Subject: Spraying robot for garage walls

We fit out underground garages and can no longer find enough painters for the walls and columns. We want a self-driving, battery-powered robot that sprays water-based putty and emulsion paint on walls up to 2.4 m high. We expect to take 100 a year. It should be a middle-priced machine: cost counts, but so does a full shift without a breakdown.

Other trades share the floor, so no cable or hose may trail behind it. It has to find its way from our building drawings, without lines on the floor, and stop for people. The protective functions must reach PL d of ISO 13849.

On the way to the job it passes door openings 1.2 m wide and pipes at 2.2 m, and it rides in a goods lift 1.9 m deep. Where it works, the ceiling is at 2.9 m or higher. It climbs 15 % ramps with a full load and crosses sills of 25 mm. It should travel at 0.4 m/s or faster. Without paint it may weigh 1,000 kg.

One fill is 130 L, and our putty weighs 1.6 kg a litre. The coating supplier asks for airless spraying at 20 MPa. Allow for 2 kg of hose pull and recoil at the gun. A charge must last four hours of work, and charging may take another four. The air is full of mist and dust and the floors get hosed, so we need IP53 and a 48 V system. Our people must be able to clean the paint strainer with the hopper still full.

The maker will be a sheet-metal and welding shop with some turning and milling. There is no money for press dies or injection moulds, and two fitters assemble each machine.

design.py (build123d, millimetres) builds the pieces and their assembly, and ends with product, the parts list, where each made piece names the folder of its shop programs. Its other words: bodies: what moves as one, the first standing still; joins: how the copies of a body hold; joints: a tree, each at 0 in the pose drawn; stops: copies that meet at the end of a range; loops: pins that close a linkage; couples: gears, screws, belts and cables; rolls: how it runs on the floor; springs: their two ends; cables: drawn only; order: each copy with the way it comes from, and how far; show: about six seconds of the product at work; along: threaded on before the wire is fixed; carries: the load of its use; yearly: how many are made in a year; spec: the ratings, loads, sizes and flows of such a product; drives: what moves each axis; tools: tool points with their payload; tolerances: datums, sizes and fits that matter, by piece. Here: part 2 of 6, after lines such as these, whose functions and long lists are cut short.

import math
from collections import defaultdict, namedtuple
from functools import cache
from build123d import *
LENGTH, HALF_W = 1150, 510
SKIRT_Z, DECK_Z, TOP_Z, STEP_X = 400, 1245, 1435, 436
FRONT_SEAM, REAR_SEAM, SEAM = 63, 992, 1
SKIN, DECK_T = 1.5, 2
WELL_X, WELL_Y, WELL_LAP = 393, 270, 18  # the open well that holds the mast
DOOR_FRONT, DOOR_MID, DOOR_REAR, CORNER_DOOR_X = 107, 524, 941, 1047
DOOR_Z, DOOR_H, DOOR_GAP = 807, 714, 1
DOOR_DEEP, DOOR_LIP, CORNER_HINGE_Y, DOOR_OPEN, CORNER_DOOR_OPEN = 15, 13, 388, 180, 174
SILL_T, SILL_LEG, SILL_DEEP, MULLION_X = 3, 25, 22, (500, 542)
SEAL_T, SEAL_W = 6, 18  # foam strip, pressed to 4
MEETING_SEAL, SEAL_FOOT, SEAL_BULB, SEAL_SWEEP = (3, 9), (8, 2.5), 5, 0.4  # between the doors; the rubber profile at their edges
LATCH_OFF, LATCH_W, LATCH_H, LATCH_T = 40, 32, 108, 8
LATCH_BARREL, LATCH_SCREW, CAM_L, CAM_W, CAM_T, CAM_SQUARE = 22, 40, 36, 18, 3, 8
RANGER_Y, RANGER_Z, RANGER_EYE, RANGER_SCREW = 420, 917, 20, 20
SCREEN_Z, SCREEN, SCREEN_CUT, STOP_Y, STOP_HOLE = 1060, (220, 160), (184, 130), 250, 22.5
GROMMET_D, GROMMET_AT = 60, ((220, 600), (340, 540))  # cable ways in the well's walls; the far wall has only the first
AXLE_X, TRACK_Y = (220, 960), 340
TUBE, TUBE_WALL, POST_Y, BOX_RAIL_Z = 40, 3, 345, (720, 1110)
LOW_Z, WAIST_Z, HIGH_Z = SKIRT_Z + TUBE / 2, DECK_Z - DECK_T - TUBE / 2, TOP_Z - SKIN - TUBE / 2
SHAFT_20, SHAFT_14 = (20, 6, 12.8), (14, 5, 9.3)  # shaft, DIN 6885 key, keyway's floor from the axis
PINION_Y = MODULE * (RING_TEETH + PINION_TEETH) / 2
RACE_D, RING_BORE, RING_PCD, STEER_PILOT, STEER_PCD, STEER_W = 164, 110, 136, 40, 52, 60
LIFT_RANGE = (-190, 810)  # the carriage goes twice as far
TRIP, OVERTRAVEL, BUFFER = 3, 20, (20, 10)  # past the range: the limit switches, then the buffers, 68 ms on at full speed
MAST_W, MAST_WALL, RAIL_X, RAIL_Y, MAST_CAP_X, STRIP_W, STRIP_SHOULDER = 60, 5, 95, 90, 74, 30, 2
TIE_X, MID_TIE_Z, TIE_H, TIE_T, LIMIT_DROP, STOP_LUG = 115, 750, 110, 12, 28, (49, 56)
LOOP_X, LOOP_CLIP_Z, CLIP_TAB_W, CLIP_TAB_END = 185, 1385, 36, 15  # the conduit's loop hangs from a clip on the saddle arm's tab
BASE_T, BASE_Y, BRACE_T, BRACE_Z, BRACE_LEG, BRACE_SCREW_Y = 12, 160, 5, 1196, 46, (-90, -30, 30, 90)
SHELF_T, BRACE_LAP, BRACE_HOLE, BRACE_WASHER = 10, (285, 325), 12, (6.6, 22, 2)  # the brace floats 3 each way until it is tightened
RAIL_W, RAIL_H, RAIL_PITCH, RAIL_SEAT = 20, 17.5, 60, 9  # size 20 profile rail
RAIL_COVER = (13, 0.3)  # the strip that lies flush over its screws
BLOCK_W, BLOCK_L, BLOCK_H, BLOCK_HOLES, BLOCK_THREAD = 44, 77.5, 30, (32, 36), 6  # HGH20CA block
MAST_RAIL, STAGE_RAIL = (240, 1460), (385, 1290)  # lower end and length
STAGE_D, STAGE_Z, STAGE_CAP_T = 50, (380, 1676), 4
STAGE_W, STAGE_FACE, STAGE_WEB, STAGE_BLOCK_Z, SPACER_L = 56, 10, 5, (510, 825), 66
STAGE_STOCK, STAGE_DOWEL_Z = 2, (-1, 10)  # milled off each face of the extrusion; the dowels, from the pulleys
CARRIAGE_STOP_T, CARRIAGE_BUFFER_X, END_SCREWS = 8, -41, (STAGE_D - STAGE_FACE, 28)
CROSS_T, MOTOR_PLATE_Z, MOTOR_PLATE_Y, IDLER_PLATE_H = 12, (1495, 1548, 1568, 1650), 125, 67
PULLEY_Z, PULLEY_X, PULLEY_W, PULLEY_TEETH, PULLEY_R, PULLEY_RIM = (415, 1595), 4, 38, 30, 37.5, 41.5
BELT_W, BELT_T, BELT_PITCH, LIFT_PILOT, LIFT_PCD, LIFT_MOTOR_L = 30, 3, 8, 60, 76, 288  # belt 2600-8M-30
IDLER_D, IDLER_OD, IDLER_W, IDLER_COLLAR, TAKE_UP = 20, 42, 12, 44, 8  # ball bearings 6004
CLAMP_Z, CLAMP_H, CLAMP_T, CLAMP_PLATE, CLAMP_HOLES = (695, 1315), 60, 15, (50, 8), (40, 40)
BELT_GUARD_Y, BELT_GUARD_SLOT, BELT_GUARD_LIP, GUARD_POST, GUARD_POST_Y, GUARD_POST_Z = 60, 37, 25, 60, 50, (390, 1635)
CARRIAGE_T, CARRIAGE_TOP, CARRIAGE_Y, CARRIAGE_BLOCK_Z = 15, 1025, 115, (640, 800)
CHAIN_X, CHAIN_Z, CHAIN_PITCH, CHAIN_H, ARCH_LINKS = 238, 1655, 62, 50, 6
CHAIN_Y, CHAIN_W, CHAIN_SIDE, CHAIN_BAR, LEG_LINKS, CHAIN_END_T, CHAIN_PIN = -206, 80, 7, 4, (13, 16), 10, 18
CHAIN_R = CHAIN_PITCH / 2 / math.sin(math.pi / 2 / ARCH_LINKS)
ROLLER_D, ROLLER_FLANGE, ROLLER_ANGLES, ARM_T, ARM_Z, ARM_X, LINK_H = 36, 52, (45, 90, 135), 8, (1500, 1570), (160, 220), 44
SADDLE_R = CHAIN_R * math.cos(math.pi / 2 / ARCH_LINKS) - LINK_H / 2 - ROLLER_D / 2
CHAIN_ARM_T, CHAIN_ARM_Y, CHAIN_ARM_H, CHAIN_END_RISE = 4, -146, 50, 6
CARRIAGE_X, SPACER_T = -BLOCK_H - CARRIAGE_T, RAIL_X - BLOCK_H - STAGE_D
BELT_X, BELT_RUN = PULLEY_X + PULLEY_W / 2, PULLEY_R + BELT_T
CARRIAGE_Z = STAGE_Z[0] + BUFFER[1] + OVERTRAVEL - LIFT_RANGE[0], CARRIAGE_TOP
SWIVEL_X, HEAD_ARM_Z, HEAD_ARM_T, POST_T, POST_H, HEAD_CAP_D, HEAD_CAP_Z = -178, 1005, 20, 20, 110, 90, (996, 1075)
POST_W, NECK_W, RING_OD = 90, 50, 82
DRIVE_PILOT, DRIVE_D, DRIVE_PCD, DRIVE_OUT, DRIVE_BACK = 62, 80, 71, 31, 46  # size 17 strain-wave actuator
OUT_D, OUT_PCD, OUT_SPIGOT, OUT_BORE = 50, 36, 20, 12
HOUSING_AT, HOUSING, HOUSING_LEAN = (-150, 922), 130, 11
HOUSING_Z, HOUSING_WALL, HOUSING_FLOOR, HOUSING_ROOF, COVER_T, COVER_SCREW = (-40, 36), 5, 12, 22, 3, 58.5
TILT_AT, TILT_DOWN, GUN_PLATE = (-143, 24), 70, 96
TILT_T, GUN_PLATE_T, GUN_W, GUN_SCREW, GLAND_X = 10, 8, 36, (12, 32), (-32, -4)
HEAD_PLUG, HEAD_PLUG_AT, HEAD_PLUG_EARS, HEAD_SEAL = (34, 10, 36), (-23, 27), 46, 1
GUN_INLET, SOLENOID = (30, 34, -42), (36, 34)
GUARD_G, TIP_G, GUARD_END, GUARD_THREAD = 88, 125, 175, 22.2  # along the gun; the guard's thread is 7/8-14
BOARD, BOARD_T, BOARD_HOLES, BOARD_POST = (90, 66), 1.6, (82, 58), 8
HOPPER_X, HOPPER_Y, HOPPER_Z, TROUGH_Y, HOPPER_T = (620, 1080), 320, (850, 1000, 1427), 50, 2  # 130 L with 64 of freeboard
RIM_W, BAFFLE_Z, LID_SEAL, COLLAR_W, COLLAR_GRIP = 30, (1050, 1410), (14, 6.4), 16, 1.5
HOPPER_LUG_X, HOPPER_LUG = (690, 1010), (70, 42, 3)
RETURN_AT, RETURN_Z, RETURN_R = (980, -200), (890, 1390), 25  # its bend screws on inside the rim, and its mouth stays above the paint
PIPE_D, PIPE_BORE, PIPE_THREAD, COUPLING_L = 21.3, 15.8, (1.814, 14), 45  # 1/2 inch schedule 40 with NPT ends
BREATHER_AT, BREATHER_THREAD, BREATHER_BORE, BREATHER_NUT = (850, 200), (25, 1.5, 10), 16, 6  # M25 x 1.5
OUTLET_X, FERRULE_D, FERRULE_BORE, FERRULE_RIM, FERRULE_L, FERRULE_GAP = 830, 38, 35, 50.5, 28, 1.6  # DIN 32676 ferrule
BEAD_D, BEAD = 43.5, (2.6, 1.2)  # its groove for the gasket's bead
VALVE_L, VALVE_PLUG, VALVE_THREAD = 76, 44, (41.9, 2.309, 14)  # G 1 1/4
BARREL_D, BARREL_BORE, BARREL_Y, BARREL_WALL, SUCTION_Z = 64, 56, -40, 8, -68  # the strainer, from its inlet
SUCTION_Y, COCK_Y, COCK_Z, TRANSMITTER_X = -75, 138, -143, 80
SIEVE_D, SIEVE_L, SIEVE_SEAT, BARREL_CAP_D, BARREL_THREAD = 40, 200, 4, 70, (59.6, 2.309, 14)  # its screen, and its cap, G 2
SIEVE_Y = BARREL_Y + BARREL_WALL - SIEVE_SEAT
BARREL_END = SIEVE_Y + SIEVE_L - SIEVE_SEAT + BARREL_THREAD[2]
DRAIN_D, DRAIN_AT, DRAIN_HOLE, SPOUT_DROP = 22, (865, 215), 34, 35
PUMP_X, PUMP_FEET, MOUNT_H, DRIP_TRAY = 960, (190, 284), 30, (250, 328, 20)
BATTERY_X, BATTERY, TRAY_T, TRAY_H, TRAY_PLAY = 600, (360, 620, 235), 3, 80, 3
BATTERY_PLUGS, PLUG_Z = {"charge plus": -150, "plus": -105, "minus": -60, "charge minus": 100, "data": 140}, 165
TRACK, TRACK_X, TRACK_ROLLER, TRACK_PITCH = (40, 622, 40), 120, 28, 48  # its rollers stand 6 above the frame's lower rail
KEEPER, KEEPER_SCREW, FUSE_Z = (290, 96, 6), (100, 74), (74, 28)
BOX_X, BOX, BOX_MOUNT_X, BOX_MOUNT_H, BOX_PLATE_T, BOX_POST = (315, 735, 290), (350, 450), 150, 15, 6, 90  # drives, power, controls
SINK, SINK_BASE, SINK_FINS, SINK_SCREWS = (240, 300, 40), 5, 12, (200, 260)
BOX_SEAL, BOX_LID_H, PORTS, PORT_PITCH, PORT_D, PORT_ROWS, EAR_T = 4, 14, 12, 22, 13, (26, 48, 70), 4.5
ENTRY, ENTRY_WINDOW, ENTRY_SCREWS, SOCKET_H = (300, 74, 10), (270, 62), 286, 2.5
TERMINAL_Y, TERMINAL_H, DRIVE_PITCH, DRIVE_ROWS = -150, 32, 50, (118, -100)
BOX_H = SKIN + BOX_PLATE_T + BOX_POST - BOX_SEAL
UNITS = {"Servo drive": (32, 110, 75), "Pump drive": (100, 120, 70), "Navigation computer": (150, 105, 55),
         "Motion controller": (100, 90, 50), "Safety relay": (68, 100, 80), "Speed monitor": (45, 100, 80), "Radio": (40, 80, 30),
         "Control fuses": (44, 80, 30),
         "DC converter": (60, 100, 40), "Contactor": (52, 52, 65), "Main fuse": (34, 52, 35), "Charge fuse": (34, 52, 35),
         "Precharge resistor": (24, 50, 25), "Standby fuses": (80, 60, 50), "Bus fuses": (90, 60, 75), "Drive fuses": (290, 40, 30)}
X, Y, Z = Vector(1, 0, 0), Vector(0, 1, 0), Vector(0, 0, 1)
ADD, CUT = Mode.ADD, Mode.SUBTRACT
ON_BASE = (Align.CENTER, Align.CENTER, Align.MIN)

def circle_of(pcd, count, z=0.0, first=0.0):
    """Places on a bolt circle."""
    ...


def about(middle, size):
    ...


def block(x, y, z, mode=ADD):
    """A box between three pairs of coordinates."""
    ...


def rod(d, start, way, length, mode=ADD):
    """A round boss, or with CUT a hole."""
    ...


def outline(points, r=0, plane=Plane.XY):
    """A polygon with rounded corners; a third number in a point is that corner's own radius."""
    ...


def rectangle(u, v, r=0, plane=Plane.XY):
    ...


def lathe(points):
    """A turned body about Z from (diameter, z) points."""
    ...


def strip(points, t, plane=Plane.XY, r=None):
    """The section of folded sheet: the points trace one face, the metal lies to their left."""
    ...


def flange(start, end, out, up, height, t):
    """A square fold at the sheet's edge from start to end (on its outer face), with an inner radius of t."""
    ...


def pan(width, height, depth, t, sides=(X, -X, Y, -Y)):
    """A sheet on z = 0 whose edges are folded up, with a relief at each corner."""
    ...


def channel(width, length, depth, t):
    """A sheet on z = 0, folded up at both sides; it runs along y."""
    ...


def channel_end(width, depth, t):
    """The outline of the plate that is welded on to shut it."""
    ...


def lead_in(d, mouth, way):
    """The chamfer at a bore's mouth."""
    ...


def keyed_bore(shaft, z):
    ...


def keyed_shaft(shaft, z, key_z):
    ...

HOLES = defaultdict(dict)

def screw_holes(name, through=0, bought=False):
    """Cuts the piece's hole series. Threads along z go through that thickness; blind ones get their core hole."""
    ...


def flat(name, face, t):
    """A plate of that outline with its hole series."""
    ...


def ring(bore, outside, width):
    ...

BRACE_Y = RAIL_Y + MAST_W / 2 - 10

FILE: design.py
@cache
def make_mast_brace():
    """Tightened last, where it lies, so that it ties mast and frame without straining either."""
    section = [(BRACE_LAP[0], BRACE_Z), (WELL_X, BRACE_Z), (WELL_X, BRACE_Z + BRACE_LEG)]
    with BuildPart() as brace:
        extrude(strip(section, BRACE_T, Plane.XZ), amount=BRACE_Y, both=True)
        for y in BRACE_SCREW_Y:
            rod(BRACE_HOLE, (sum(BRACE_LAP) / 2, y, BRACE_Z), Z, BRACE_T, CUT)
            rod(BRACE_HOLE, (WELL_X, y, WAIST_Z), -X, BRACE_T, CUT)
    return brace.part


@cache
def make_brace_washer():
    return ring(*BRACE_WASHER)


def rail_section(play=0.0):
    w, waist = RAIL_W / 2 + play, RAIL_W / 2 - 2 + play
    side = [(0, w), (6, w), (8, waist), (11, waist), (13, w), (RAIL_H + play, w)]
    return outline(side + [(x, -y) for x, y in side[::-1]])


def rail(name, length):
    with BuildPart() as part:
        extrude(rail_section(), amount=length)
        extrude(cover_section(), amount=length, mode=CUT)
        screw_holes(name, bought=True)
    return part.part


def cover_section():
    return rectangle((RAIL_H - RAIL_COVER[1], RAIL_H), about(0, RAIL_COVER[0]))


def rail_cover(length):
    """Bonded flush over the rail's screws, so that the blocks' scrapers and seals wipe an unbroken face."""
    with BuildPart() as cover:
        extrude(cover_section(), amount=length)
    return cover.part


def rail_block(name):
    with BuildPart() as part:
        block((4.6, BLOCK_H), about(0, BLOCK_W), about(0, 52))
        block((5, BLOCK_H - 1), about(0, BLOCK_W - 1), about(0, BLOCK_L))  # end caps with scrapers and double seals
        extrude(rail_section(0.05), amount=BLOCK_L, both=True, mode=CUT)
        screw_holes(name, bought=True)
    return part.part


@cache
def make_mast_rail():
    return rail("Mast rail", MAST_RAIL[1])


@cache
def make_stage_rail():
    return rail("Stage rail", STAGE_RAIL[1])


@cache
def make_mast_rail_cover():
    return rail_cover(MAST_RAIL[1])


@cache
def make_stage_rail_cover():
    return rail_cover(STAGE_RAIL[1])


@cache
def make_stage_block():
    return rail_block("Stage block")


@cache
def make_carriage_block():
    return rail_block("Carriage block")


@cache
def make_block_spacer():
    return flat("Block spacer", rectangle(about(0, BLOCK_W + 6), about(0, SPACER_L), 4), SPACER_T)


def stage_extrusion():
    with BuildSketch() as section:
        RectangleRounded(STAGE_D + 2 * STAGE_STOCK, STAGE_W, 2)
        RectangleRounded(STAGE_D - 2 * STAGE_FACE, STAGE_W - 2 * STAGE_WEB, 2, mode=CUT)
    return section.face()


@cache
def make_stage_upright():
    """The rail's seat with its shoulder, and the back, which takes the plates and the blocks' spacers, are milled straight."""
    length = (0, STAGE_Z[1] - STAGE_Z[0])
    with BuildPart() as upright:
        extrude(stage_extrusion(), amount=length[1])
        block((-STAGE_D, -STAGE_D / 2), (-STAGE_W, RAIL_W / 2), length, CUT)
        block((STAGE_D / 2, STAGE_D), (-STAGE_W, STAGE_W), length, CUT)
        screw_holes("Stage upright")
    return upright.part


@cache
def make_carriage_stop():
    """Under a stage upright: its buffer meets the carriage plate before a block can leave its rail."""
    return flat("Carriage stop", rectangle((CARRIAGE_BUFFER_X - 11, STAGE_D), about(0, STAGE_W), 6), CARRIAGE_STOP_T)


@cache
def make_stage_cap():
    """Shuts the upright and the upper end of its rail."""
    return flat("Stage cap", rectangle((4 - BLOCK_H, STAGE_D + 3), about(0, STAGE_W), 3), STAGE_CAP_T)


@cache
def make_motor_plate():
    """Its notch passes over the mast's belt clamp."""
    low, arch, notch, top = [z - PULLEY_Z[1] for z in MOTOR_PLATE_Z]
    inner, outer = about(RAIL_Y, STAGE_W)
    with BuildPart() as plate:
        with BuildSketch():
            add(outline([(-MOTOR_PLATE_Y, low), (-inner, low), (-inner, notch), (3 - BELT_RUN, notch), (3 - BELT_RUN, arch), (inner, arch),
                         (inner, low), (outer, low), (outer, top), (-MOTOR_PLATE_Y, top)], 4))
            Circle(LIFT_PILOT / 2, mode=CUT)
        extrude(amount=CROSS_T)
        lead_in(LIFT_PILOT, (0, 0, CROSS_T), -Z)
        screw_holes("Motor plate")
    return plate.part


@cache
def make_idler_plate():
    low = STAGE_Z[0] - PULLEY_Z[0]
    with BuildPart() as plate:
        with BuildSketch():
            add(rectangle(about(0, 2 * RAIL_Y + STAGE_W), (low, low + IDLER_PLATE_H), 4))
            SlotCenterToCenter(TAKE_UP, IDLER_D + 0.5, rotation=90, mode=CUT)
        extrude(amount=CROSS_T)
        screw_holes("Idler plate")
    return plate.part


@cache
def make_lift_gearmotor():
    with BuildPart() as case:
        lathe([(25.4, -4), (LIFT_PILOT - 1, -4), (LIFT_PILOT - 0.04, -3.5), (LIFT_PILOT - 0.04, 0), (90, 0), (90, 100), (0, 100), (0, 30), (25.4, 30)])
        extrude(rectangle(about(0, 86), about(0, 86), 8, Plane.XY.offset(100)), amount=12)
        extrude(rectangle(about(0, 80), about(0, 80), 8, Plane.XY.offset(112)), amount=148)  # motor and brake
        rod(72, (0, 0, 260), Z, LIFT_MOTOR_L - 260)  # encoder
        block((-58, -30), about(25, 30), (160, 200))  # keyed plug
        screw_holes("Lift gearmotor", bought=True)
    return case.part


@cache
def make_lift_shaft():
    start = PULLEY_X - STAGE_D - CROSS_T
    with BuildPart() as shaft:
        rod(25, (0, 0, start + PULLEY_W), Z, 29.8 - start - PULLEY_W)
        keyed_shaft(SHAFT_20, (start + 1, start + PULLEY_W), (start + 4, start + PULLEY_W - 4))
        screw_holes("Lift shaft", bought=True)
    return shaft.part


def toothed_pulley():
    rim = (PULLEY_W - BELT_W) / 2 - 1
    with BuildSketch() as teeth:
        Circle(PULLEY_R)
        with PolarLocations(PULLEY_R - 0.8, PULLEY_TEETH):
            Circle(2.6, mode=CUT)
    extrude(teeth.sketch, amount=PULLEY_W)
    for z in (0, PULLEY_W - rim):
        rod(2 * PULLEY_RIM, (0, 0, z), Z, rim)


@cache
def make_drive_pulley():
    with BuildPart() as pulley:
        toothed_pulley()
        keyed_bore(SHAFT_20, (0, PULLEY_W))
    return pulley.part


@cache
def make_idler_pulley():
    with BuildPart() as pulley:
        toothed_pulley()
        rod(IDLER_OD - 5, (0, 0, 0), Z, PULLEY_W, CUT)
        for z in (0, PULLEY_W - IDLER_W):
            rod(IDLER_OD - 0.02, (0, 0, z), Z, IDLER_W, CUT)
    return pulley.part


@cache
def make_idler_inner_ring():
    return ring(IDLER_D, 27, IDLER_W)


@cache
def make_idler_outer_ring():
    return ring(27.2, IDLER_OD, IDLER_W)


@cache
def make_idler_spacer():
    return ring(IDLER_D + 0.5, 26, PULLEY_W - 2 * IDLER_W)


@cache
def make_idler_axle():
    collar, end = STAGE_D - PULLEY_X, STAGE_D - PULLEY_X + CROSS_T - 1
    with BuildPart() as axle:
        lathe([(0, 0.5), (IDLER_D - 1, 0.5), (IDLER_D, 1), (IDLER_D, PULLEY_W), (26, PULLEY_W), (26, PULLEY_W + 2),
               (IDLER_COLLAR, PULLEY_W + 2), (IDLER_COLLAR, collar), (IDLER_D, collar), (IDLER_D, end - 0.5), (IDLER_D - 1, end), (0, end)])
        screw_holes("Idler axle")
    return axle.part


@cache
def make_lift_belt():
    """Its teeth are left off"""
    with BuildPart() as belt:
        with BuildSketch():
            SlotCenterToCenter(PULLEY_Z[1] - PULLEY_Z[0], 2 * (PULLEY_R + BELT_T), rotation=90)
            SlotCenterToCenter(PULLEY_Z[1] - PULLEY_Z[0], 2 * PULLEY_R, rotation=90, mode=CUT)
        extrude(amount=BELT_W / 2, both=True)
    return belt.part


@cache
def make_belt_guard():
    """Keeps fingers and paint mist from belt and pulleys; the carriage's clamp runs beside it."""
    low, high = GUARD_POST_Z[0] - 10, GUARD_POST_Z[1] + 10
    start, end = [CLAMP_Z[0] + travel + side * (CLAMP_H / 2 + OVERTRAVEL + BUFFER[1]) for side, travel in zip((-1, 1), LIFT_RANGE)]
    near, far = 2 * SKIN - BELT_GUARD_Y, BELT_GUARD_Y
    with BuildPart() as guard:
        extrude(outline([(near, low, 0), (far, low), (far, start), (BELT_GUARD_SLOT, start), (BELT_GUARD_SLOT, end), (far, end), (far, high),
                         (near, high, 0)], 4), amount=SKIN)
        flange((near, low, 0), (near, high, 0), -X, Z, BELT_GUARD_LIP, SKIN)
        screw_holes("Belt guard")
    return guard.part


def belt_clamp(name, reach):
    """The belt lies on z = 0 along y; the end at x = reach is screwed on."""
    with BuildPart() as clamp:
        block((-CLAMP_PLATE[0] / 2, reach), about(0, CLAMP_H), (0, CLAMP_T))
        screw_holes(name, through=CLAMP_T)
    return clamp.part


@cache
def make_mast_clamp():
    return belt_clamp("Mast clamp", TIE_X - BELT_X)


@cache
def make_carriage_clamp():
    return belt_clamp("Carriage clamp", BELT_X + BLOCK_H)


@cache
def make_clamp_plate():
    with BuildPart() as plate:
        block(about(0, CLAMP_PLATE[0]), about(0, CLAMP_H), (-BELT_T - CLAMP_PLATE[1], -BELT_T))
        with Locations((0, 0, -BELT_T)), GridLocations(0, BELT_PITCH, 1, 7):
            Cylinder(2.6, CLAMP_PLATE[0] - 18, rotation=(0, 90, 0), mode=CUT)  # takes seven of the belt's teeth
        screw_holes("Clamp plate", bought=True)
    return plate.part


@cache
def make_carriage_plate():
    low, knee, high = [z - CARRIAGE_BLOCK_Z[1] for z in (CARRIAGE_Z[0], HEAD_ARM_Z - POST_H, CARRIAGE_Z[1])]
    near = [(-CARRIAGE_Y, low), (-CARRIAGE_Y, knee), (-POST_W / 2 - 10, high)]
    return flat("Carriage plate", outline(near + [(-y, z) for y, z in near[::-1]], 8), CARRIAGE_T)


@cache
def make_cable_chain():
    """Its links stop at the arch's radius, so three rollers carry it. The last two outer bars are left open for the hose."""
    arch = [(CHAIN_R * math.cos(a), CHAIN_R * math.sin(a)) for a in (math.pi * k / ARCH_LINKS for k in range(ARCH_LINKS + 1))]
    pins = [Vector(p) for p in [*((CHAIN_R, -k * CHAIN_PITCH) for k in range(LEG_LINKS[1], 0, -1)), *arch,
                                *((-CHAIN_R, -k * CHAIN_PITCH) for k in range(1, LEG_LINKS[0] + 1))]]
    links = [Location((a + b) / 2, math.degrees(math.atan2((b - a).Y, (b - a).X))) for a, b in zip(pins, pins[1:])]
    with BuildPart() as chain:
        with BuildSketch(Plane.XY.offset(CHAIN_W / 2 - CHAIN_SIDE), Plane.XY.offset(-CHAIN_W / 2)):
            with Locations(*links):
                Rectangle(CHAIN_PITCH, LINK_H)
            with Locations(*pins):
                Circle(CHAIN_H / 2)
                Circle(CHAIN_PIN / 2, mode=CUT)
        extrude(amount=CHAIN_SIDE)
        with BuildSketch():
            for side, barred in ((1, links), (-1, links[:-2])):
                with Locations(*barred), Locations((0, side * (LINK_H - CHAIN_BAR) / 2)):
                    Rectangle(24, CHAIN_BAR)
        extrude(amount=CHAIN_W / 2 - 1, both=True)
    return chain.part


@cache
def make_chain_end():
    """Embraces the chain's last link, whose pivots snap into its bores; its back is at -x. The pivots are left off"""
    with BuildPart() as end:
        block((-CHAIN_H / 2 - CHAIN_END_T, CHAIN_H / 2 - 5), about(0, CHAIN_W + 8), about(0, CHAIN_ARM_H))
        block((-CHAIN_H / 2 - 0.5, CHAIN_H), about(0, CHAIN_W + 1), about(0, CHAIN_ARM_H), CUT)
        rod(CHAIN_PIN, (0, -CHAIN_W, -CHAIN_END_RISE), Y, 2 * CHAIN_W, CUT)
        screw_holes("Chain end", bought=True)
    return end.part


@cache
def make_chain_arm():
    back, front = CHAIN_X - CHAIN_R - CHAIN_H / 2 - CHAIN_END_T, CARRIAGE_X - CHAIN_ARM_T
    section = [(back - CHAIN_ARM_T, CHAIN_Y - CHAIN_W / 2), (back - CHAIN_ARM_T, CHAIN_ARM_Y), (front, CHAIN_ARM_Y), (front, -POST_W / 2 - 10)]
    with BuildPart() as arm:
        extrude(strip(section[::-1], CHAIN_ARM_T), amount=CHAIN_ARM_H / 2, both=True)
        screw_holes("Chain arm")
    return arm.part


@cache
def make_saddle_arm():
    """Its origin is the centre of the chain's arch. The tab below carries the conduit's clip."""
    (low, high), (front, back) = [z - CHAIN_Z for z in ARM_Z], [x - CHAIN_X for x in ARM_X]
    tab = (LOOP_X - CLIP_TAB_W - CHAIN_X, LOOP_X - CHAIN_X), (LOOP_CLIP_Z - CLIP_TAB_END - CHAIN_Z, high)
    r, half = SADDLE_R + 14, math.radians(100 - ROLLER_ANGLES[0])
    x, y = r * math.sin(half), r * math.cos(half)
    with BuildPart() as arm:
        with BuildSketch():
            with BuildLine():
                crown = ThreePointArc((x, y), (0, r), (-x, y))
                Polyline(crown @ 1, (front, y - 15), (front, high), (STAGE_D - 4 - CHAIN_X, high), (STAGE_D - 4 - CHAIN_X, low),
                         (back, low), (back, y - 30), (x, y - 15), crown @ 0)
            make_face()
            add(rectangle(*tab))
        extrude(amount=ARM_T)
        screw_holes("Saddle arm", through=ARM_T)
    return arm.part


ROLLER_Z = about(-CHAIN_Y - MOTOR_PLATE_Y - ARM_T, CHAIN_W + 2)  # between its flanges, from the arm


@cache
def make_roller_axle():
    start, end = ROLLER_Z[0] - 4.2, ROLLER_Z[1] + 4.2
    with BuildPart() as axle:
        stud("Roller axle")
        lathe([(0, 0), (18, 0), (18, start), (12, start), (12, end), (18, end), (18, end + 6), (0, end + 6)])
        hexagon(6, end + 1, 5, CUT)
    return axle.part


@cache
def make_chain_roller():
    """It runs under the chain's side links; its waist clears the cross bars, and its flanges keep the chain on."""
    start, end = ROLLER_Z
    half = [(12.1, -4), (ROLLER_FLANGE, -4), (ROLLER_FLANGE, -1), (ROLLER_FLANGE - 4, 0), (ROLLER_D, 0), (ROLLER_D, CHAIN_SIDE + 1),
            (ROLLER_D - 6, CHAIN_SIDE + 4)]
    with BuildPart() as roller:
        lathe([(d, start + z) for d, z in half] + [(d, end - z) for d, z in half[::-1]])
    return roller.part


# ================================================================ head
def in_housing(x, z):
    """A place in the robot's side view, in the coordinates of the leaning housing."""
    point = Vector(x - HOUSING_AT[0], z - HOUSING_AT[1]).rotate(Axis.Z, -HOUSING_LEAN)
    return point.X, point.Y


OUTPUT_Z = HEAD_ARM_Z + HEAD_ARM_T - DRIVE_OUT


def level_at(z, u):
    """Where the level z crosses the housing's own x = u."""
    lean = math.radians(HOUSING_LEAN)
    return u, (z - HOUSING_AT[1] - u * math.sin(lean)) / math.cos(lean)


def housing_outline():
    half = HOUSING / 2
    return outline([(-half, -half), (half, -half), (half, half - 8), level_at(OUTPUT_Z, half - 10),
                    in_housing(SWIVEL_X - OUT_D / 2 - 4, OUTPUT_Z), (-half, half)], 6)


def housing_pocket():
    half, roof = HOUSING / 2 - HOUSING_WALL, OUTPUT_Z - HOUSING_ROOF
    return outline([(-half, -half), (half, -half), level_at(roof, half), level_at(roof, -half)], 20)


@cache
def make_head_post():
    with BuildPart() as post:
        block(about(0, POST_W), (-POST_H, 0), (0, POST_T))
        screw_holes("Head post")
    return post.part


@cache
def make_head_arm():
    end = CARRIAGE_X - SWIVEL_X
    near = [(0, -NECK_W / 2, 0), (HEAD_CAP_D / 2 + 10, -NECK_W / 2), (end - POST_T - 10, -POST_W / 2), (end, -POST_W / 2, 2)]
    with BuildPart() as arm:
        with BuildSketch() as plan:
            add(outline(near + [(p[0], -p[1], *p[2:]) for p in near[::-1]], 15))
            Circle(RING_OD / 2)
            fillet(plan.vertices().filter_by_position(Axis.X, 0, RING_OD / 2), 10)
            Circle(DRIVE_PILOT / 2, mode=CUT)
        extrude(amount=HEAD_ARM_T)
        lead_in(DRIVE_PILOT, (0, 0, HEAD_ARM_T), -Z)
        screw_holes("Head arm")
    return arm.part


@cache
def make_head_actuator():
    """Its case bears on z = 0; the output is toward +z."""
    with BuildPart() as case:
        lathe([(OUT_BORE, -DRIVE_BACK), (DRIVE_D, -DRIVE_BACK), (DRIVE_D, 0), (DRIVE_PILOT - 0.04, 0), (DRIVE_PILOT - 0.04, DRIVE_OUT - 7),
               (DRIVE_PILOT - 2, DRIVE_OUT - 6), (OUT_D + 0.4, DRIVE_OUT - 6), (OUT_D + 0.4, 14), (OUT_BORE, 14)])
        screw_holes("Head actuator", bought=True)
    return case.part


@cache
def make_actuator_output():
    with BuildPart() as output:
        lathe([(OUT_BORE, 14.2), (OUT_D, 14.2), (OUT_D, DRIVE_OUT), (OUT_SPIGOT - 0.04, DRIVE_OUT), (OUT_SPIGOT - 0.04, DRIVE_OUT + 2.5),
               (OUT_SPIGOT - 1, DRIVE_OUT + 3), (OUT_BORE, DRIVE_OUT + 3)])
        screw_holes("Actuator output", bought=True)
    return output.part


@cache
def make_swivel_cap():
    low, high = [z - HEAD_ARM_Z - HEAD_ARM_T for z in HEAD_CAP_Z]
    with BuildPart() as cap:
        lathe([(RING_OD + 2, low), (HEAD_CAP_D, low), (HEAD_CAP_D, high - 2), (HEAD_CAP_D - 4, high), (OUT_BORE, high),
               (OUT_BORE, DRIVE_BACK), (RING_OD + 2, DRIVE_BACK)])
        block((0, HEAD_CAP_D), about(0, NECK_W + 4), (low, 0.5), CUT)
        block((0, HEAD_CAP_D), about(0, 14), (0, 20), CUT)  # the actuator's lead
        screw_holes("Swivel cap")
    return cap.part


@cache
def make_cap_grommet():
    """Its lip lets the head's cable turn."""
    with BuildPart() as grommet:
        lathe([(8, -4), (OUT_BORE, -4), (OUT_BORE, 0), (18, 0), (16, 3), (8, 3)])
    return grommet.part


@cache
def make_head_housing():
    with BuildPart() as housing:
        extrude(Pos(0, 0, HOUSING_Z[0]) * housing_outline(), amount=HOUSING_Z[1] - HOUSING_Z[0])
        extrude(Pos(0, 0, HOUSING_Z[0] + HOUSING_FLOOR) * housing_pocket(), amount=HOUSING, mode=CUT)
        rod(OUT_SPIGOT, (*in_housing(SWIVEL_X, OUTPUT_Z), 0), -Y.rotate(Axis.Z, -HOUSING_LEAN), HOUSING_ROOF, CUT)
        screw_holes("Head housing")
        for hole in HOLES["Head housing"].values():
            if hole.kind == "thread" and hole.d == 6:  # the driver's holes meet the wall at a slant
                rod(hole.d, hole.at, -hole.way, 2, CUT)
    return housing.part


@cache
def make_head_cover():
    return flat("Head cover", housing_outline(), COVER_T)


@cache
def make_head_seal():
    """Self-adhesive foam, pressed by a third; it keeps paint mist from the board."""
    with BuildPart() as seal:
        extrude(housing_outline(), amount=1.5 * HEAD_SEAL)
        extrude(housing_pocket(), amount=1.5 * HEAD_SEAL, mode=CUT)
        screw_holes("Head seal", through=1.5 * HEAD_SEAL)
    return seal.part


@cache
def make_tilt_bracket():
    x, y = TILT_AT
    with BuildPart() as bracket:
        with BuildSketch():
            with BuildLine():
                nose = ThreePointArc((x, y + RING_OD / 2), (x - RING_OD / 2, y), (x, y - RING_OD / 2))
                FilletPolyline(nose @ 1, (-HOUSING / 2, -25), (0, -25), (0, y + RING_OD / 2), nose @ 0, radius=8)
            make_face()
            with Locations(TILT_AT):
                Circle(DRIVE_PILOT / 2, mode=CUT)
        extrude(amount=TILT_T)
        lead_in(DRIVE_PILOT, (*TILT_AT, 0), Z)
        screw_holes("Tilt bracket", through=TILT_T)
    return bracket.part


@cache
def make_gun_plate():
    with BuildPart() as plate:
        with BuildSketch():
            RectangleRounded(GUN_PLATE, GUN_PLATE, 24)
            Circle(OUT_SPIGOT / 2, mode=CUT)
        extrude(amount=GUN_PLATE_T)
        lead_in(OUT_SPIGOT, (0, 0, 0), Z)
        screw_holes("Gun plate", through=GUN_PLATE_T)
    return plate.part


@cache
def make_spray_gun():
    """It sprays along +z. Its hose swivel lies parallel to the tilt axis, so the hose stays beside the housing.
    The solenoid's 16 mm plunger pulls 130 N over 0.7 mm; the 1.6 mm seat at 25 MPa, the spring and the packing ask 95."""
    x, y, z = GUN_INLET
    with BuildPart() as gun:
        extrude(rectangle(about(0, GUN_W), about(0, 44), 3, Plane.XY.offset(-40)), amount=85)
        coil, end = SOLENOID[0], -40 - SOLENOID[1]
        lathe([(0, -40), (coil - 0.2, -40), (coil - 0.2, end + 4), (coil - 8, end), (0, end)])  # solenoid
        block(about(0, 16), (15, 34), (5, 25))
        rod(18, (0, y, 28), -Z, 39 - z)  # filter
        rod(14, (0, y, z), X, x)
        extrude(Plane.YZ.offset(x) * Pos(y, z) * Face(Wire.make_polygon(circle_of(22, 6))), amount=-16)  # 1/4 inch swivel
        rod(16, (0, 0, 45), Z, GUARD_G - 45)
        rod(GUARD_THREAD, (0, 0, GUARD_G), Z, 16)
        screw_holes("Spray gun", bought=True)
    return gun.part


@cache
def make_tip_guard():
    with BuildPart() as guard:
        lathe([(GUARD_THREAD, GUARD_G + 2), (36, GUARD_G + 2), (36, GUARD_G + 24), (30, GUARD_G + 26), (30, TIP_G + 12), (8, TIP_G + 12),
               (3, GUARD_G + 16), (GUARD_THREAD, GUARD_G + 16)])
        for side in (-1, 1):  # the two wings, between which the fan leaves
            wing = [(side * 8, TIP_G + 10), (side * 14, TIP_G + 10), (side * 24, GUARD_END), (side * 19, GUARD_END)]
            extrude(outline(wing, plane=Plane.YZ), amount=5, both=True)
        rod(12, (0, -20, TIP_G), Y, 40, CUT)
    return guard.part


@cache
def make_spray_tip():
    with BuildPart() as tip:
        rod(12, (0, -14, 0), Y, 34)
        extrude(outline([(19, -28), (36, -22), (36, 20), (19, 38)], 4, Plane.YZ), amount=4, both=True)
        rod(1, (0, 0, -7), Z, 14, CUT)
    return tip.part


@cache
def make_io_board():
    with BuildPart() as board:
        with BuildSketch():
            RectangleRounded(*BOARD, 2)
            with GridLocations(*BOARD_HOLES, 2, 2):
                Circle(1.6, mode=CUT)
        extrude(amount=BOARD_T)
    return board.part


# ================================================================ paint circuit
def hopper_section():
    low, knee, rim = HOPPER_Z
    near = [(-HOPPER_Y, rim), (-HOPPER_Y, knee), (-TROUGH_Y, low)]
    return near + [(-y, z) for y, z in near[::-1]]


def hopper_end(name):
    points = hopper_section()
    return flat(name, outline([(*points[0], 0), *points[1:-1], (*points[-1], 0)], 2 * HOPPER_T), HOPPER_T)


@cache
def make_hopper_front():
    return hopper_end("Hopper front")


@cache
def make_hopper_back():
    return hopper_end("Hopper back")


@cache
def make_hopper_trough():
    slope = math.atan2(HOPPER_Z[1] - HOPPER_Z[0], HOPPER_Y - TROUGH_Y)
    cos, tan = math.cos(slope), math.tan(slope)
    crossing = (*RETURN_AT, HOPPER_Z[0] - (RETURN_AT[1] + TROUGH_Y) * tan + HOPPER_T / 2 / cos)
    with BuildPart() as trough:
        extrude(strip(hopper_section(), HOPPER_T, Plane.YZ.offset(HOPPER_X[0] + HOPPER_T)), amount=HOPPER_X[1] - HOPPER_X[0] - 2 * HOPPER_T)
        rod(FERRULE_BORE, (OUTLET_X, 0, HOPPER_Z[0]), Z, HOPPER_T, CUT)
        with BuildSketch(Plane(crossing, x_dir=(0, 1, -tan), z_dir=(0, tan, 1))):  # the return pipe stands upright in the slope
            SlotOverall(PIPE_D / cos + HOPPER_T * tan, PIPE_D)
        extrude(amount=HOPPER_T, both=True, mode=CUT)
    return trough.part


@cache
def make_hopper_rim():
    """Turns a wave back, and is the seat of the lid's seal."""
    with BuildPart() as rim:
        with BuildSketch():
            add(rectangle(HOPPER_X, about(0, 2 * HOPPER_Y)))
            add(rectangle((HOPPER_X[0] + RIM_W, HOPPER_X[1] - RIM_W), about(0, 2 * (HOPPER_Y - RIM_W)), 20), mode=CUT)
        extrude(amount=HOPPER_T)
    return rim.part


@cache
def make_hopper_baffle():
    """Halves the wave when the robot stops sideways, and ties the flat ends."""
    return flat("Hopper baffle", rectangle((HOPPER_X[0] + HOPPER_T, HOPPER_X[1] - HOPPER_T), BAFFLE_Z), HOPPER_T)


@cache
def make_hopper_lug():
    length, leg, t = HOPPER_LUG
    with BuildPart() as lug:
        extrude(strip([(-leg, 0), (0, 0), (0, leg)], t, Plane.YZ), amount=length / 2, both=True)
        screw_holes("Hopper lug")
    return lug.part


def bead(z, way):
    """The groove in a ferrule's face, or the gasket's bead, from the inside outward."""
    width, depth = BEAD
    return [(BEAD_D - width, z), (BEAD_D - width / 2, z + way * depth), (BEAD_D + width / 2, z + way * depth), (BEAD_D + width, z)]


def ferrule_section(way):
    return [(FERRULE_BORE, 0), *bead(0, way), (FERRULE_RIM, 0), (FERRULE_RIM, way * 2.8), (FERRULE_D, way * 5), (FERRULE_D, way * FERRULE_L),
            (FERRULE_BORE, way * FERRULE_L)]


@cache
def make_outlet_ferrule():
    with BuildPart() as ferrule:
        lathe(ferrule_section(1))
    return ferrule.part


@cache
def make_ferrule_gasket():
    """Pressed by a fifth."""
    half = 1.25 * FERRULE_GAP / 2
    lower, upper = ([(FERRULE_BORE, way * half), *bead(way * half, way), (FERRULE_RIM, way * half)] for way in (-1, 1))
    with BuildPart() as gasket:
        lathe(lower + upper[::-1])
    return gasket.part


@cache
def make_ferrule_clamp():
    """One half; the parting lies on y = 0."""
    mouth, root = 4.3 + FERRULE_GAP / 2, 2.45 + FERRULE_GAP / 2
    section = [(21, mouth), (FERRULE_RIM / 2 + 1, root), (FERRULE_RIM / 2 + 1, -root), (21, -mouth), (21, -8), (32, -8), (32, 8), (21, 8)]
    with BuildPart() as clamp:
        revolve(outline(section, plane=Plane.XZ), Axis.Z, 180)
        for x in ((-46, -30), (30, 46)):
            block(x, (0, 10), (-8, 8))
        block((-50, 50), (0, 0.5), (-8, 8), CUT)
        screw_holes("Ferrule clamp", bought=True)
    return clamp.part


VALVE_Z = -(FERRULE_L + VALVE_L) / 2


@cache
def make_outlet_valve():
    """Shuts the hopper off, so that the strainer can be opened under a full load."""
    thread_d, _, length = VALVE_THREAD
    with BuildPart() as valve:
        lathe(ferrule_section(-1))
        block(about(0, 56), about(0, 56), (-VALVE_L, -FERRULE_L))
        rod(thread_d, (0, 0, -VALVE_L), -Z, length)
        rod(FERRULE_BORE, (0, 0, -FERRULE_L), -Z, VALVE_L, CUT)
        rod(VALVE_PLUG + 0.1, (-24.1, 0, VALVE_Z), X, 48.2, CUT)
        rod(12.1, (0, 0, VALVE_Z), -X, 30, CUT)
    return valve.part

@cache
def make_valve_lever():
    """Plug, stem and lever; it is open when the lever hangs down."""
    with BuildPart() as lever:
        rod(VALVE_PLUG, (-24, 0, 0), X, 48)
        rod(25, (0, 0, -VALVE_PLUG), Z, 2 * VALVE_PLUG, CUT)
        rod(12, (-24, 0, 0), -X, 22)
        extrude(rectangle(about(0, 20), (-80, 10), 8, Plane.YZ.offset(-48)), amount=5)
    return lever.part


@cache
def make_suction_strainer():
    """It lies level and is cleaned from the far door: the cock empties it, the cap comes off and the screen slides out."""
    (inlet_d, _, inlet_l), (cap_d, _, cap_l), axis = VALVE_THREAD, BARREL_THREAD, Vector(0, 0, SUCTION_Z)
    with BuildPart() as strainer:
        hexagon(50, 0, -inlet_l - 6)
        rod(44, axis, Z, -SUCTION_Z)
        rod(BARREL_D, axis + Y * BARREL_Y, Y, BARREL_END - BARREL_Y)
        rod(BARREL_CAP_D, axis + Y * BARREL_END, -Y, cap_l + 4)
        rod(28, axis + Y * SUCTION_Y, Y, BARREL_Y - SUCTION_Y)
        rod(30, (0, COCK_Y, COCK_Z), Z, SUCTION_Z - COCK_Z)  # drain cock, shut
        block((-8, 45), (COCK_Y + 14, COCK_Y + 18), (COCK_Z + 14, COCK_Z + 30))
        rod(24, axis, X, TRANSMITTER_X)  # level transmitter
        rod(inlet_d, (0, 0, 0), -Z, inlet_l + 2, CUT)
        rod(FERRULE_BORE, axis, Z, -SUCTION_Z, CUT)
        rod(BARREL_BORE, axis + Y * BARREL_END, -Y, BARREL_END - BARREL_Y - BARREL_WALL, CUT)
        rod(cap_d, axis + Y * BARREL_END, -Y, cap_l + 2, CUT)
        rod(SIEVE_D + 0.2, axis + Y * SIEVE_Y, Y, SIEVE_SEAT, CUT)
        rod(22, axis + Y * SUCTION_Y, Y, SIEVE_Y - SUCTION_Y, CUT)
    return strainer.part


@cache
def make_strainer_screen():
    """The mesh over its four windows is left off"""
    with BuildPart() as screen:
        lathe([(SIEVE_D - 4, 0), (SIEVE_D, 0), (SIEVE_D, SIEVE_L), (SIEVE_D - 4, SIEVE_L)])
        with Locations((0, 0, SIEVE_L / 2)), PolarLocations(SIEVE_D / 2, 4):
            Box(14, 22, SIEVE_L - 20, mode=CUT)
    return screen.part


@cache
def make_strainer_cap():
    """Turned by hand at its wing. Its seal is left off"""
    d, _, length = BARREL_THREAD
    with BuildPart() as cap:
        lathe([(0, SIEVE_SEAT - length), (SIEVE_D + 0.2, SIEVE_SEAT - length), (SIEVE_D + 0.2, -length), (d, -length), (d, 0),
               (BARREL_CAP_D, 0), (BARREL_CAP_D, 4), (0, 4)])
        extrude(rectangle(about(0, BARREL_D), about(0, 8), 3, Plane.XY.offset(4)), amount=18)
    return cap.part


@cache
def make_drain_spout():
    """Hangs under the rear beam, high enough for a pail."""
    with BuildPart() as spout:
        extrude(rectangle(about(0, 24), about(0, 76), 4), amount=-3)
        rod(28, (0, 0, -3), -Z, SPOUT_DROP + 25)
        rod(DRAIN_D, (0, 0, -SPOUT_DROP), -X, 30)
        rod(16, (0, 0, -SPOUT_DROP), -X, 30, CUT)
        rod(20, (0, 0, 10 - SPOUT_DROP), -Z, 50, CUT)
        screw_holes("Drain spout", bought=True)
    return spout.part


@cache
def make_return_pipe():
    """Relief, prime and dump valve discharge through it with no valve in their way; like its hose it bears the pump's full pressure."""
    return ring(PIPE_BORE, PIPE_D, RETURN_Z[1] - RETURN_Z[0])


@cache
def make_return_elbow():
    """The return falls freely from it. With the lid open it unscrews, and the pipe can be rodded."""
    outside, deep = PIPE_D + 6, PIPE_THREAD[1]
    with BuildPart() as elbow:
        with BuildSketch():
            Circle(outside / 2)
            Circle(PIPE_BORE / 2, mode=CUT)
        revolve(axis=Axis((-RETURN_R, 0, 0), -Y), revolution_arc=180)
        for x in (0, -2 * RETURN_R):
            rod(outside, (x, 0, 0), -Z, deep)
            rod(PIPE_D, (x, 0, 0), -Z, deep, CUT)
    return elbow.part


@cache
def make_return_coupling():
    """The return hose's swaged end, with its swivel nut."""
    deep = PIPE_THREAD[1]
    with BuildPart() as coupling:
        hexagon(27, deep, -deep - 6)
        rod(25, (0, 0, 0), -Z, COUPLING_L)
        rod(PIPE_D, (0, 0, 0), Z, deep, CUT)
        rod(12, (0, 0, 0), -Z, COUPLING_L, CUT)
    return coupling.part


@cache
def make_breather():
    """Air enters under its cap and leaves sideways under the lid, where no splash points. Its filter is left off"""
    d, _, length = BREATHER_THREAD
    with BuildPart() as breather:
        lathe([(0, -20), (d - 3, -20), (d - 3, -length), (d, -length), (d, 0), (36, 0), (36, 2), (d - 3, 2), (d - 3, 11), (40, 11), (40, 5),
               (44, 5), (44, 12), (41, 13.5), (0, 13.5), (0, 11), (BREATHER_BORE, 11), (BREATHER_BORE, -18), (0, -18)])
        for z in (-14, 6.5):
            for way in (X, Y):
                rod(6, Z * z - way * d / 2, way, d, CUT)
    return breather.part


@cache
def make_breather_nut():
    with BuildPart() as nut:
        hexagon(32, -SKIN, -BREATHER_NUT)
        rod(BREATHER_THREAD[0], (0, 0, -SKIN), -Z, BREATHER_NUT, CUT)
    return nut.part


@cache
def make_paint_pump():
    with BuildPart() as pump:
        extrude(rectangle(about(0, PUMP_FEET[0] + 36), about(0, PUMP_FEET[1] + 32), 12), amount=10)
        extrude(outline([(-135, 8, 0), (110, 8, 0), (125, 290), (20, 290), (-145, 170)], 45, Plane.XZ.offset(-122)), amount=62)  # gear case
        rod(160, (-60, 60, 100), -Y, 140)  # motor
        rod(168, (-60, -80, 100), -Y, 38)  # fan cowl
        block((-90, -30), (-50, 10), (170, 205))  # terminal box
        extrude(rectangle((35, 125), (180, 285), 20, Plane.XZ.offset(-60)), amount=105)  # crank case
        rod(58, (80, 0, 180), -Z, 115)  # cylinder
        rod(46, (80, 0, 65), -Z, 45)  # foot valve
        rod(28, (80, -15, 42), -Y, 40)
        rod(20, (80, -20, 155), -Y, 30)
        screw_holes("Paint pump", bought=True)
    return pump.part


@cache
def make_filter_manifold():
    """It hangs on a rail at y = 0."""
    with BuildPart() as manifold:
        block((-45, 45), (-5, 0), (-90, 20))
        block((-38, 38), (-75, 0), (-90, -30))
        rod(50, (0, -45, -30), Z, 150)  # filter bowl
        rod(36, (-14, -75, -60), -Y, 16)  # prime valve
        rod(20, (24, -75, -60), -Y, 18)  # relief valve
        rod(22, (-38, -20, -45), -X, 40)  # pressure sensor
        rod(36, (-38, -55, -68), -X, 55)  # dump valve: without power it opens to the return hose
        for x, y in ((-22, -55), (22, -55), (22, -20)):
            rod(18, (x, y, -90), -Z, 14)
        screw_holes("Filter manifold", bought=True)
    return manifold.part


@cache
def make_drip_tray():
    width, length, depth = DRIP_TRAY
    with BuildPart() as tray:
        channel(width, length - 2 * SKIN, depth, SKIN)
        screw_holes("Drip tray")
    return tray.part


@cache
def make_drip_tray_end():
    return flat("Drip tray end", channel_end(DRIP_TRAY[0], DRIP_TRAY[2], SKIN), SKIN)


# ================================================================ battery and electrical boxes
@cache
def make_battery():
    length, width, height = BATTERY
    with BuildPart() as battery:
        Box(length, width, height, align=ON_BASE)
        chamfer(battery.edges().filter_by(Axis.X), 5)
        for x in BATTERY_PLUGS.values():
            rod(26, (x, -width / 2, PLUG_Z), -Y, 14)
        for x in (-90, 90):  # handles, on the end by which it is pulled out
            block(about(x, 120), (width / 2, width / 2 + 32), about(PLUG_Z, 16))
            block(about(x, 96), (width / 2, width / 2 + 22), about(PLUG_Z, 16), CUT)
        screw_holes("Battery", bought=True)
    return battery.part


@cache
def make_battery_tray():
    """Open at both ends; its walls guide the battery."""
    with BuildPart() as tray:
        channel(BATTERY[0] + 2 * (TRAY_PLAY + TRAY_T), TRACK[1] - 2, TRAY_H, TRAY_T)
        screw_holes("Battery tray")
    return tray.part


@cache
def make_roller_track():
    width, length, height = TRACK
    with BuildPart() as track:
        Box(width, length, height - 5, align=ON_BASE)
        block(about(0, width - 6), about(0, length - 44), (3, height), CUT)
        with Locations((0, 0, height - TRACK_ROLLER / 2)), GridLocations(0, TRACK_PITCH, 1, 12):
            Cylinder(TRACK_ROLLER / 2, width - 8, rotation=(0, 90, 0))
            Cylinder(4, width - 6, rotation=(0, 90, 0))
        screw_holes("Roller track", bought=True)
    return track.part


@cache
def make_battery_keeper():
    """One at each end of the tracks: the near one is the stop and carries the fuses, the far one is screwed to the battery."""
    return flat("Battery keeper", rectangle(about(0, KEEPER[0]), (0, KEEPER[1]), 6), KEEPER[2])


@cache
def make_box_tray():
    with BuildPart() as tray:
        channel(BOX[0], BOX[1] - 2 * SKIN, BOX_H, SKIN)
        screw_holes("Box tray")
    return tray.part


@cache
def make_box_top():
    return flat("Box top", channel_end(BOX[0], BOX_H, SKIN), SKIN)


@cache
def make_box_bottom():
    """Cables pass its window with their plugs on."""
    with BuildPart() as bottom:
        with BuildSketch():
            add(channel_end(BOX[0], BOX_H, SKIN))
            with Locations((0, PORT_ROWS[1])):
                RectangleRounded(*ENTRY_WINDOW, 3, mode=CUT)
        extrude(amount=SKIN)
        screw_holes("Box bottom")
    return bottom.part


@cache
def make_entry_seal():
    """Its frame parts along each row, and a slit insert closes round each cable; the inserts are drawn as holes"""
    with BuildPart() as seal:
        with BuildSketch():
            RectangleRounded(*ENTRY[:2], 4)
            with GridLocations(PORT_PITCH, PORT_ROWS[1] - PORT_ROWS[0], PORTS, len(PORT_ROWS)):
                Circle(PORT_D / 2, mode=CUT)
        extrude(amount=-ENTRY[2])
        screw_holes("Entry seal", bought=True)
    return seal.part


@cache
def make_box_lid():
    with BuildPart() as lid:
        pan(BOX[0] + 12, BOX[1] + 12, BOX_LID_H, SKIN)
        screw_holes("Box lid")
    return lid.part


@cache
def make_heat_sink():
    """Lies on a box's back, on thermal compound that also seals the screw holes."""
    width, height, depth = SINK
    with BuildPart() as sink:
        Box(width, height, SINK_BASE, align=ON_BASE)
        with GridLocations(width / SINK_FINS, 0, SINK_FINS, 1):
            Box(2.5, height, depth, align=ON_BASE)
        screw_holes("Heat sink", bought=True)
    return sink.part


def mounting_plate(name):
    return flat(name, rectangle(about(0, BOX[0] - 16), about(0, BOX[1] - 26), 5), BOX_PLATE_T)


@cache
def make_drive_plate():
    return mounting_plate("Drive plate")


@cache
def make_power_plate():
    return mounting_plate("Power plate")


@cache
def make_control_plate():
    return mounting_plate("Control plate")


SOCKETS = defaultdict(dict)  # each lead that ends on a unit leaves its socket there: place > way out, width


def unit(name):
    """A cased unit with two ears. Its keyed sockets are in its sides, or in the front of a low one, so that all leads lie under the lid."""
    width, height, depth = UNITS[name]
    with BuildPart() as case:
        extrude(rectangle(about(0, width), about(0, height), 2), amount=depth)
        block(about(0, min(width - 6, 40)), about(0, height + 24), (0, EAR_T))
        for spot, (way, d) in SOCKETS[name].items():
            rod(d, spot, -way, SOCKET_H + 2)
        screw_holes(name, bought=True)
    return case.part


@cache
def make_servo_drive():
    return unit("Servo drive")


@cache
def make_pump_drive():
    return unit("Pump drive")


@cache
def make_navigation_computer():
    return unit("Navigation computer")


@cache
def make_motion_controller():
    return unit("Motion controller")


@cache
def make_safety_relay():
    return unit("Safety relay")


@cache
def make_speed_monitor():
    return unit("Speed monitor")


@cache
def make_control_fuses():
    return unit("Control fuses")


@cache
def make_radio():
    return unit("Radio")


@cache
def make_dc_converter():
    return unit("DC converter")


@cache
def make_contactor():
    return unit("Contactor")


@cache
def make_main_fuse():
    return unit("Main fuse")


@cache
def make_charge_fuse():
    return unit("Charge fuse")


@cache
def make_standby_fuses():
    return unit("Standby fuses")


@cache
def make_bus_fuses():
    return unit("Bus fuses")


@cache
def make_drive_fuses():
    return unit("Drive fuses")


@cache
def make_precharge_resistor():
    return unit("Precharge resistor")


@cache
def make_terminal_rail():
    with BuildPart() as terminals:
        block(about(0, PORTS * PORT_PITCH + 26), about(0, 24), (0, EAR_T))
        with GridLocations(PORT_PITCH, 0, PORTS, 1):
            Box(PORT_PITCH - 2, TERMINAL_H, 52, align=ON_BASE)
        screw_holes("Terminal rail", bought=True)
    return terminals.part


@cache
def make_head_terminal():
    """Takes the head's cable, and parts it between the tilt actuator and the IO board."""
    with BuildPart() as terminal:
        Box(HEAD_PLUG_EARS + 10, HEAD_PLUG[1], EAR_T, align=ON_BASE)
        Box(*HEAD_PLUG, align=ON_BASE)
        screw_holes("Head terminal", bought=True)
    return terminal.part


# ================================================================ panels and doors
OPENING_Z = about(DOOR_Z, DOOR_H + 4)


@cache
def make_side_panel():
    front, rear, top, deck = FRONT_SEAM + SEAM / 2, REAR_SEAM - SEAM / 2, TOP_Z - SKIN, DECK_Z - DECK_T
    with BuildPart() as panel:
        with BuildSketch():
            add(outline([(front, SKIRT_Z), (rear, SKIRT_Z), (rear, deck), (STEP_X - SKIN, deck), (STEP_X - SKIN, top), (front, top)], 1))
            add(rectangle((DOOR_FRONT - DOOR_GAP, DOOR_REAR + DOOR_GAP), OPENING_Z, 1), mode=CUT)
        extrude(amount=SKIN)
        screw_holes("Side panel")
    return panel.part


@cache
def make_door_sill():
    """Its web stands on the skin at y = 0, its leg rises behind the doors."""
    with BuildPart() as sill:
        section = [(SKIN, 0), (SILL_DEEP, 0), (SILL_DEEP, SILL_LEG)]
        extrude(strip(section, SILL_T, Plane.YZ), amount=(DOOR_REAR - DOOR_FRONT) / 2 + 8, both=True)
    return sill.part


@cache
def make_mullion():
    return flat("Mullion", rectangle(MULLION_X, about(DOOR_Z, DOOR_H + 2 * (SILL_T + 3 - SILL_LEG))), SILL_T)


@cache
def make_door_jamb():
    return flat("Door jamb", rectangle((REAR_SEAM + TUBE / 2, CORNER_DOOR_X + 18), about(DOOR_Z, DOOR_H)), SILL_T)


def foam(u, v, t=SEAL_T, width=0):
    """A foam strip, or with a width a frame."""
    with BuildPart() as seal:
        with BuildSketch():
            add(rectangle(u, v))
            if width:
                add(rectangle((u[0] + width, u[1] - width), (v[0] + width, v[1] - width), 2), mode=CUT)
        extrude(amount=t)
    return seal.part


@cache
def make_sill_seal():
    return foam(about(0, DOOR_REAR - DOOR_FRONT + 8), (0, SEAL_W))


@cache
def make_jamb_seal():
    return foam(about(CORNER_DOOR_X + 2, SEAL_W), about(DOOR_Z, DOOR_H))


@cache
def make_meeting_seal():
    """On the front door's edge; the rear door presses it by a third."""
    return foam((2 * SKIN, 2 * SKIN + MEETING_SEAL[1]), about(0, DOOR_H - 4 * SKIN), MEETING_SEAL[0])


def edge_profile(plane):
    """Bonded inside the skin at an opening's upright edge; x points to the door, whose flange presses the bulb by a fifth."""
    (foot, t), tip, deep = SEAL_FOOT, DOOR_GAP + SEAL_BULB / 5, SILL_DEEP - SILL_T - SEAL_T
    section = [(-DOOR_GAP - foot, SKIN), (-DOOR_GAP, SKIN), (-DOOR_GAP, 2 * SKIN), (tip, SKIN + t + 1), (tip, deep), (tip - SEAL_BULB, deep),
               (tip - SEAL_BULB, SKIN + t), (-DOOR_GAP - foot, SKIN + t)]
    extrude(outline(section, plane=plane), amount=DOOR_H / 2 + SILL_T, both=True)


@cache
def make_hinge_seal():
    with BuildPart() as seal:
        edge_profile(Plane.XY)
    return seal.part


@cache
def make_corner_seal():
    """A frame round a corner door's opening. At top and bottom it fills the gap, and the door's edges sweep over it."""
    (foot, t), edge, opening = SEAL_FOOT, DOOR_H / 2 - SEAL_SWEEP, OPENING_Z[1] - DOOR_Z
    x, y, inside = CORNER_DOOR_X - DOOR_GAP, DOOR_GAP - CORNER_HINGE_Y, (LENGTH - SKIN, SKIN - HALF_W)
    bead_ = strip([(x, -HALF_W), (LENGTH, -HALF_W), (LENGTH, y)], SKIN)
    base = outline([(x - foot, inside[1]), (*inside, SKIN), (inside[0], y + foot), (inside[0] - t, y + foot), (inside[0] - t, inside[1] + t),
                    (x - foot, inside[1] + t)])
    with BuildPart() as seal:
        edge_profile(Plane((CORNER_DOOR_X, -HALF_W, 0), x_dir=X, z_dir=Z))
        edge_profile(Plane((LENGTH, -CORNER_HINGE_Y, 0), x_dir=-Y, z_dir=-Z))
        for way in (Z, -Z):
            extrude(Pos(way * edge) * bead_, amount=opening - edge, dir=way)
            extrude(Pos(way * edge) * base, amount=opening - edge + foot, dir=way)
    return seal.part


@cache
def make_motor_collar():
    """Shuts the floor round a rear steering motor, which slides in it with the suspension; its narrow side lies against the drip tray."""
    inside = about(0, STEER_W - 2 * COLLAR_GRIP)
    reach = inside[1] + COLLAR_W
    with BuildPart() as collar:
        with BuildSketch():
            add(rectangle((-reach, reach), (-reach, TRACK_Y - PINION_Y - DRIP_TRAY[1] / 2)))
            add(rectangle(inside, inside, 4), mode=CUT)
        extrude(amount=SEAL_T)
    return collar.part


@cache
def make_lid_seal():
    """Soft quarter-inch foam under the lid, pressed by 30 % on the hopper's rim."""
    inset = (RIM_W - LID_SEAL[0]) / 2
    return foam((HOPPER_X[0] + inset, HOPPER_X[1] - inset), about(0, 2 * (HOPPER_Y - inset)), LID_SEAL[1], LID_SEAL[0])


@cache
def make_deck_collar():
    """Closed-cell foam that grips the hopper: what is spilt in filling runs off the deck, outside the cabinet."""
    out = COLLAR_W - COLLAR_GRIP
    return foam((HOPPER_X[0] - out, HOPPER_X[1] + out), about(0, 2 * (HOPPER_Y + out)), SEAL_T, COLLAR_W)


@cache
def make_box_seal():
    return foam(about(0, BOX[0] + 5), about(0, BOX[1] + 5), 1.5 * BOX_SEAL, 12)


DOOR_W = DOOR_MID - DOOR_FRONT - 2 * DOOR_GAP


@cache
def make_front_door():
    """Its lip lies behind the rear door, which so keeps it shut."""
    edge, lip = DOOR_W / 2, DOOR_H / 2 - SILL_LEG - 2
    with BuildPart() as door:
        pan(DOOR_W, DOOR_H, DOOR_DEEP, SKIN, sides=(-X, Y, -Y))
        reach, depth = DOOR_H / 2 - 2 * SKIN, DOOR_DEEP - SKIN
        flange((edge - 2 * SKIN, -reach, 0), (edge - 2 * SKIN, reach, 0), X, Z, depth, SKIN)
        flange((edge - SKIN, -lip, depth), (edge - SKIN, lip, depth), Z, X, DOOR_LIP + SKIN, SKIN)
        screw_holes("Front door")
    return door.part


@cache
def make_rear_door():
    with BuildPart() as door:
        pan(DOOR_W, DOOR_H, DOOR_DEEP, SKIN)
        rod(LATCH_BARREL + 0.5, (LATCH_OFF - DOOR_GAP - DOOR_W / 2, 0, 0), Z, SKIN, CUT)
        screw_holes("Rear door")
    return door.part


@cache
def make_corner_door():
    """Wraps round the rear corner; its hinges are on the back."""
    x, y = CORNER_DOOR_X + DOOR_GAP, -CORNER_HINGE_Y - DOOR_GAP
    section = [(x, DOOR_DEEP - HALF_W), (x, -HALF_W), (LENGTH, -HALF_W), (LENGTH, y), (LENGTH - DOOR_DEEP, y)]
    with BuildPart() as door:
        extrude(strip(section, SKIN), amount=DOOR_H / 2, both=True)
        rod(LATCH_BARREL + 0.5, (CORNER_DOOR_X + LATCH_OFF, -HALF_W, 0), Y, SKIN, CUT)
        screw_holes("Corner door")
    return door.part


def front_panel(name, side):
    """Corner, front face and one wall of the mast's well."""
    section = [(WELL_X + SKIN, -WELL_Y), (0, -WELL_Y), (0, -HALF_W), (FRONT_SEAM - SEAM / 2, -HALF_W)]
    with BuildPart() as panel:
        extrude(strip(section, SKIN, Plane.XY.offset(SKIRT_Z)), amount=TOP_Z - SKIN - SKIRT_Z)
        rod(RANGER_EYE, (0, -RANGER_Y, RANGER_Z), X, SKIN, CUT)
        for x, z in GROMMET_AT if side < 0 else GROMMET_AT[:1]:
            rod(GROMMET_D, (x, -WELL_Y, z), -Y, SKIN, CUT)
        if side > 0:
            rod(STOP_HOLE, (0, -RANGER_Y, SCREEN_Z), X, SKIN, CUT)
            mirror(about=Plane.XZ, mode=Mode.REPLACE)
        screw_holes(name)
    return panel.part


@cache
def make_near_front_panel():
    return front_panel("Near front panel", -1)


@cache
def make_far_front_panel():
    return front_panel("Far front panel", 1)


@cache
def make_bulkhead():
    x = WELL_X + SKIN
    section = [(x - WELL_LAP, -WELL_Y), (x, -WELL_Y), (x, WELL_Y), (x - WELL_LAP, WELL_Y)]
    with BuildPart() as bulkhead:
        extrude(strip(section, SKIN, Plane.XY.offset(SKIRT_Z)), amount=TOP_Z - SKIN - SKIRT_Z)
        screw_holes("Bulkhead")
    return bulkhead.part
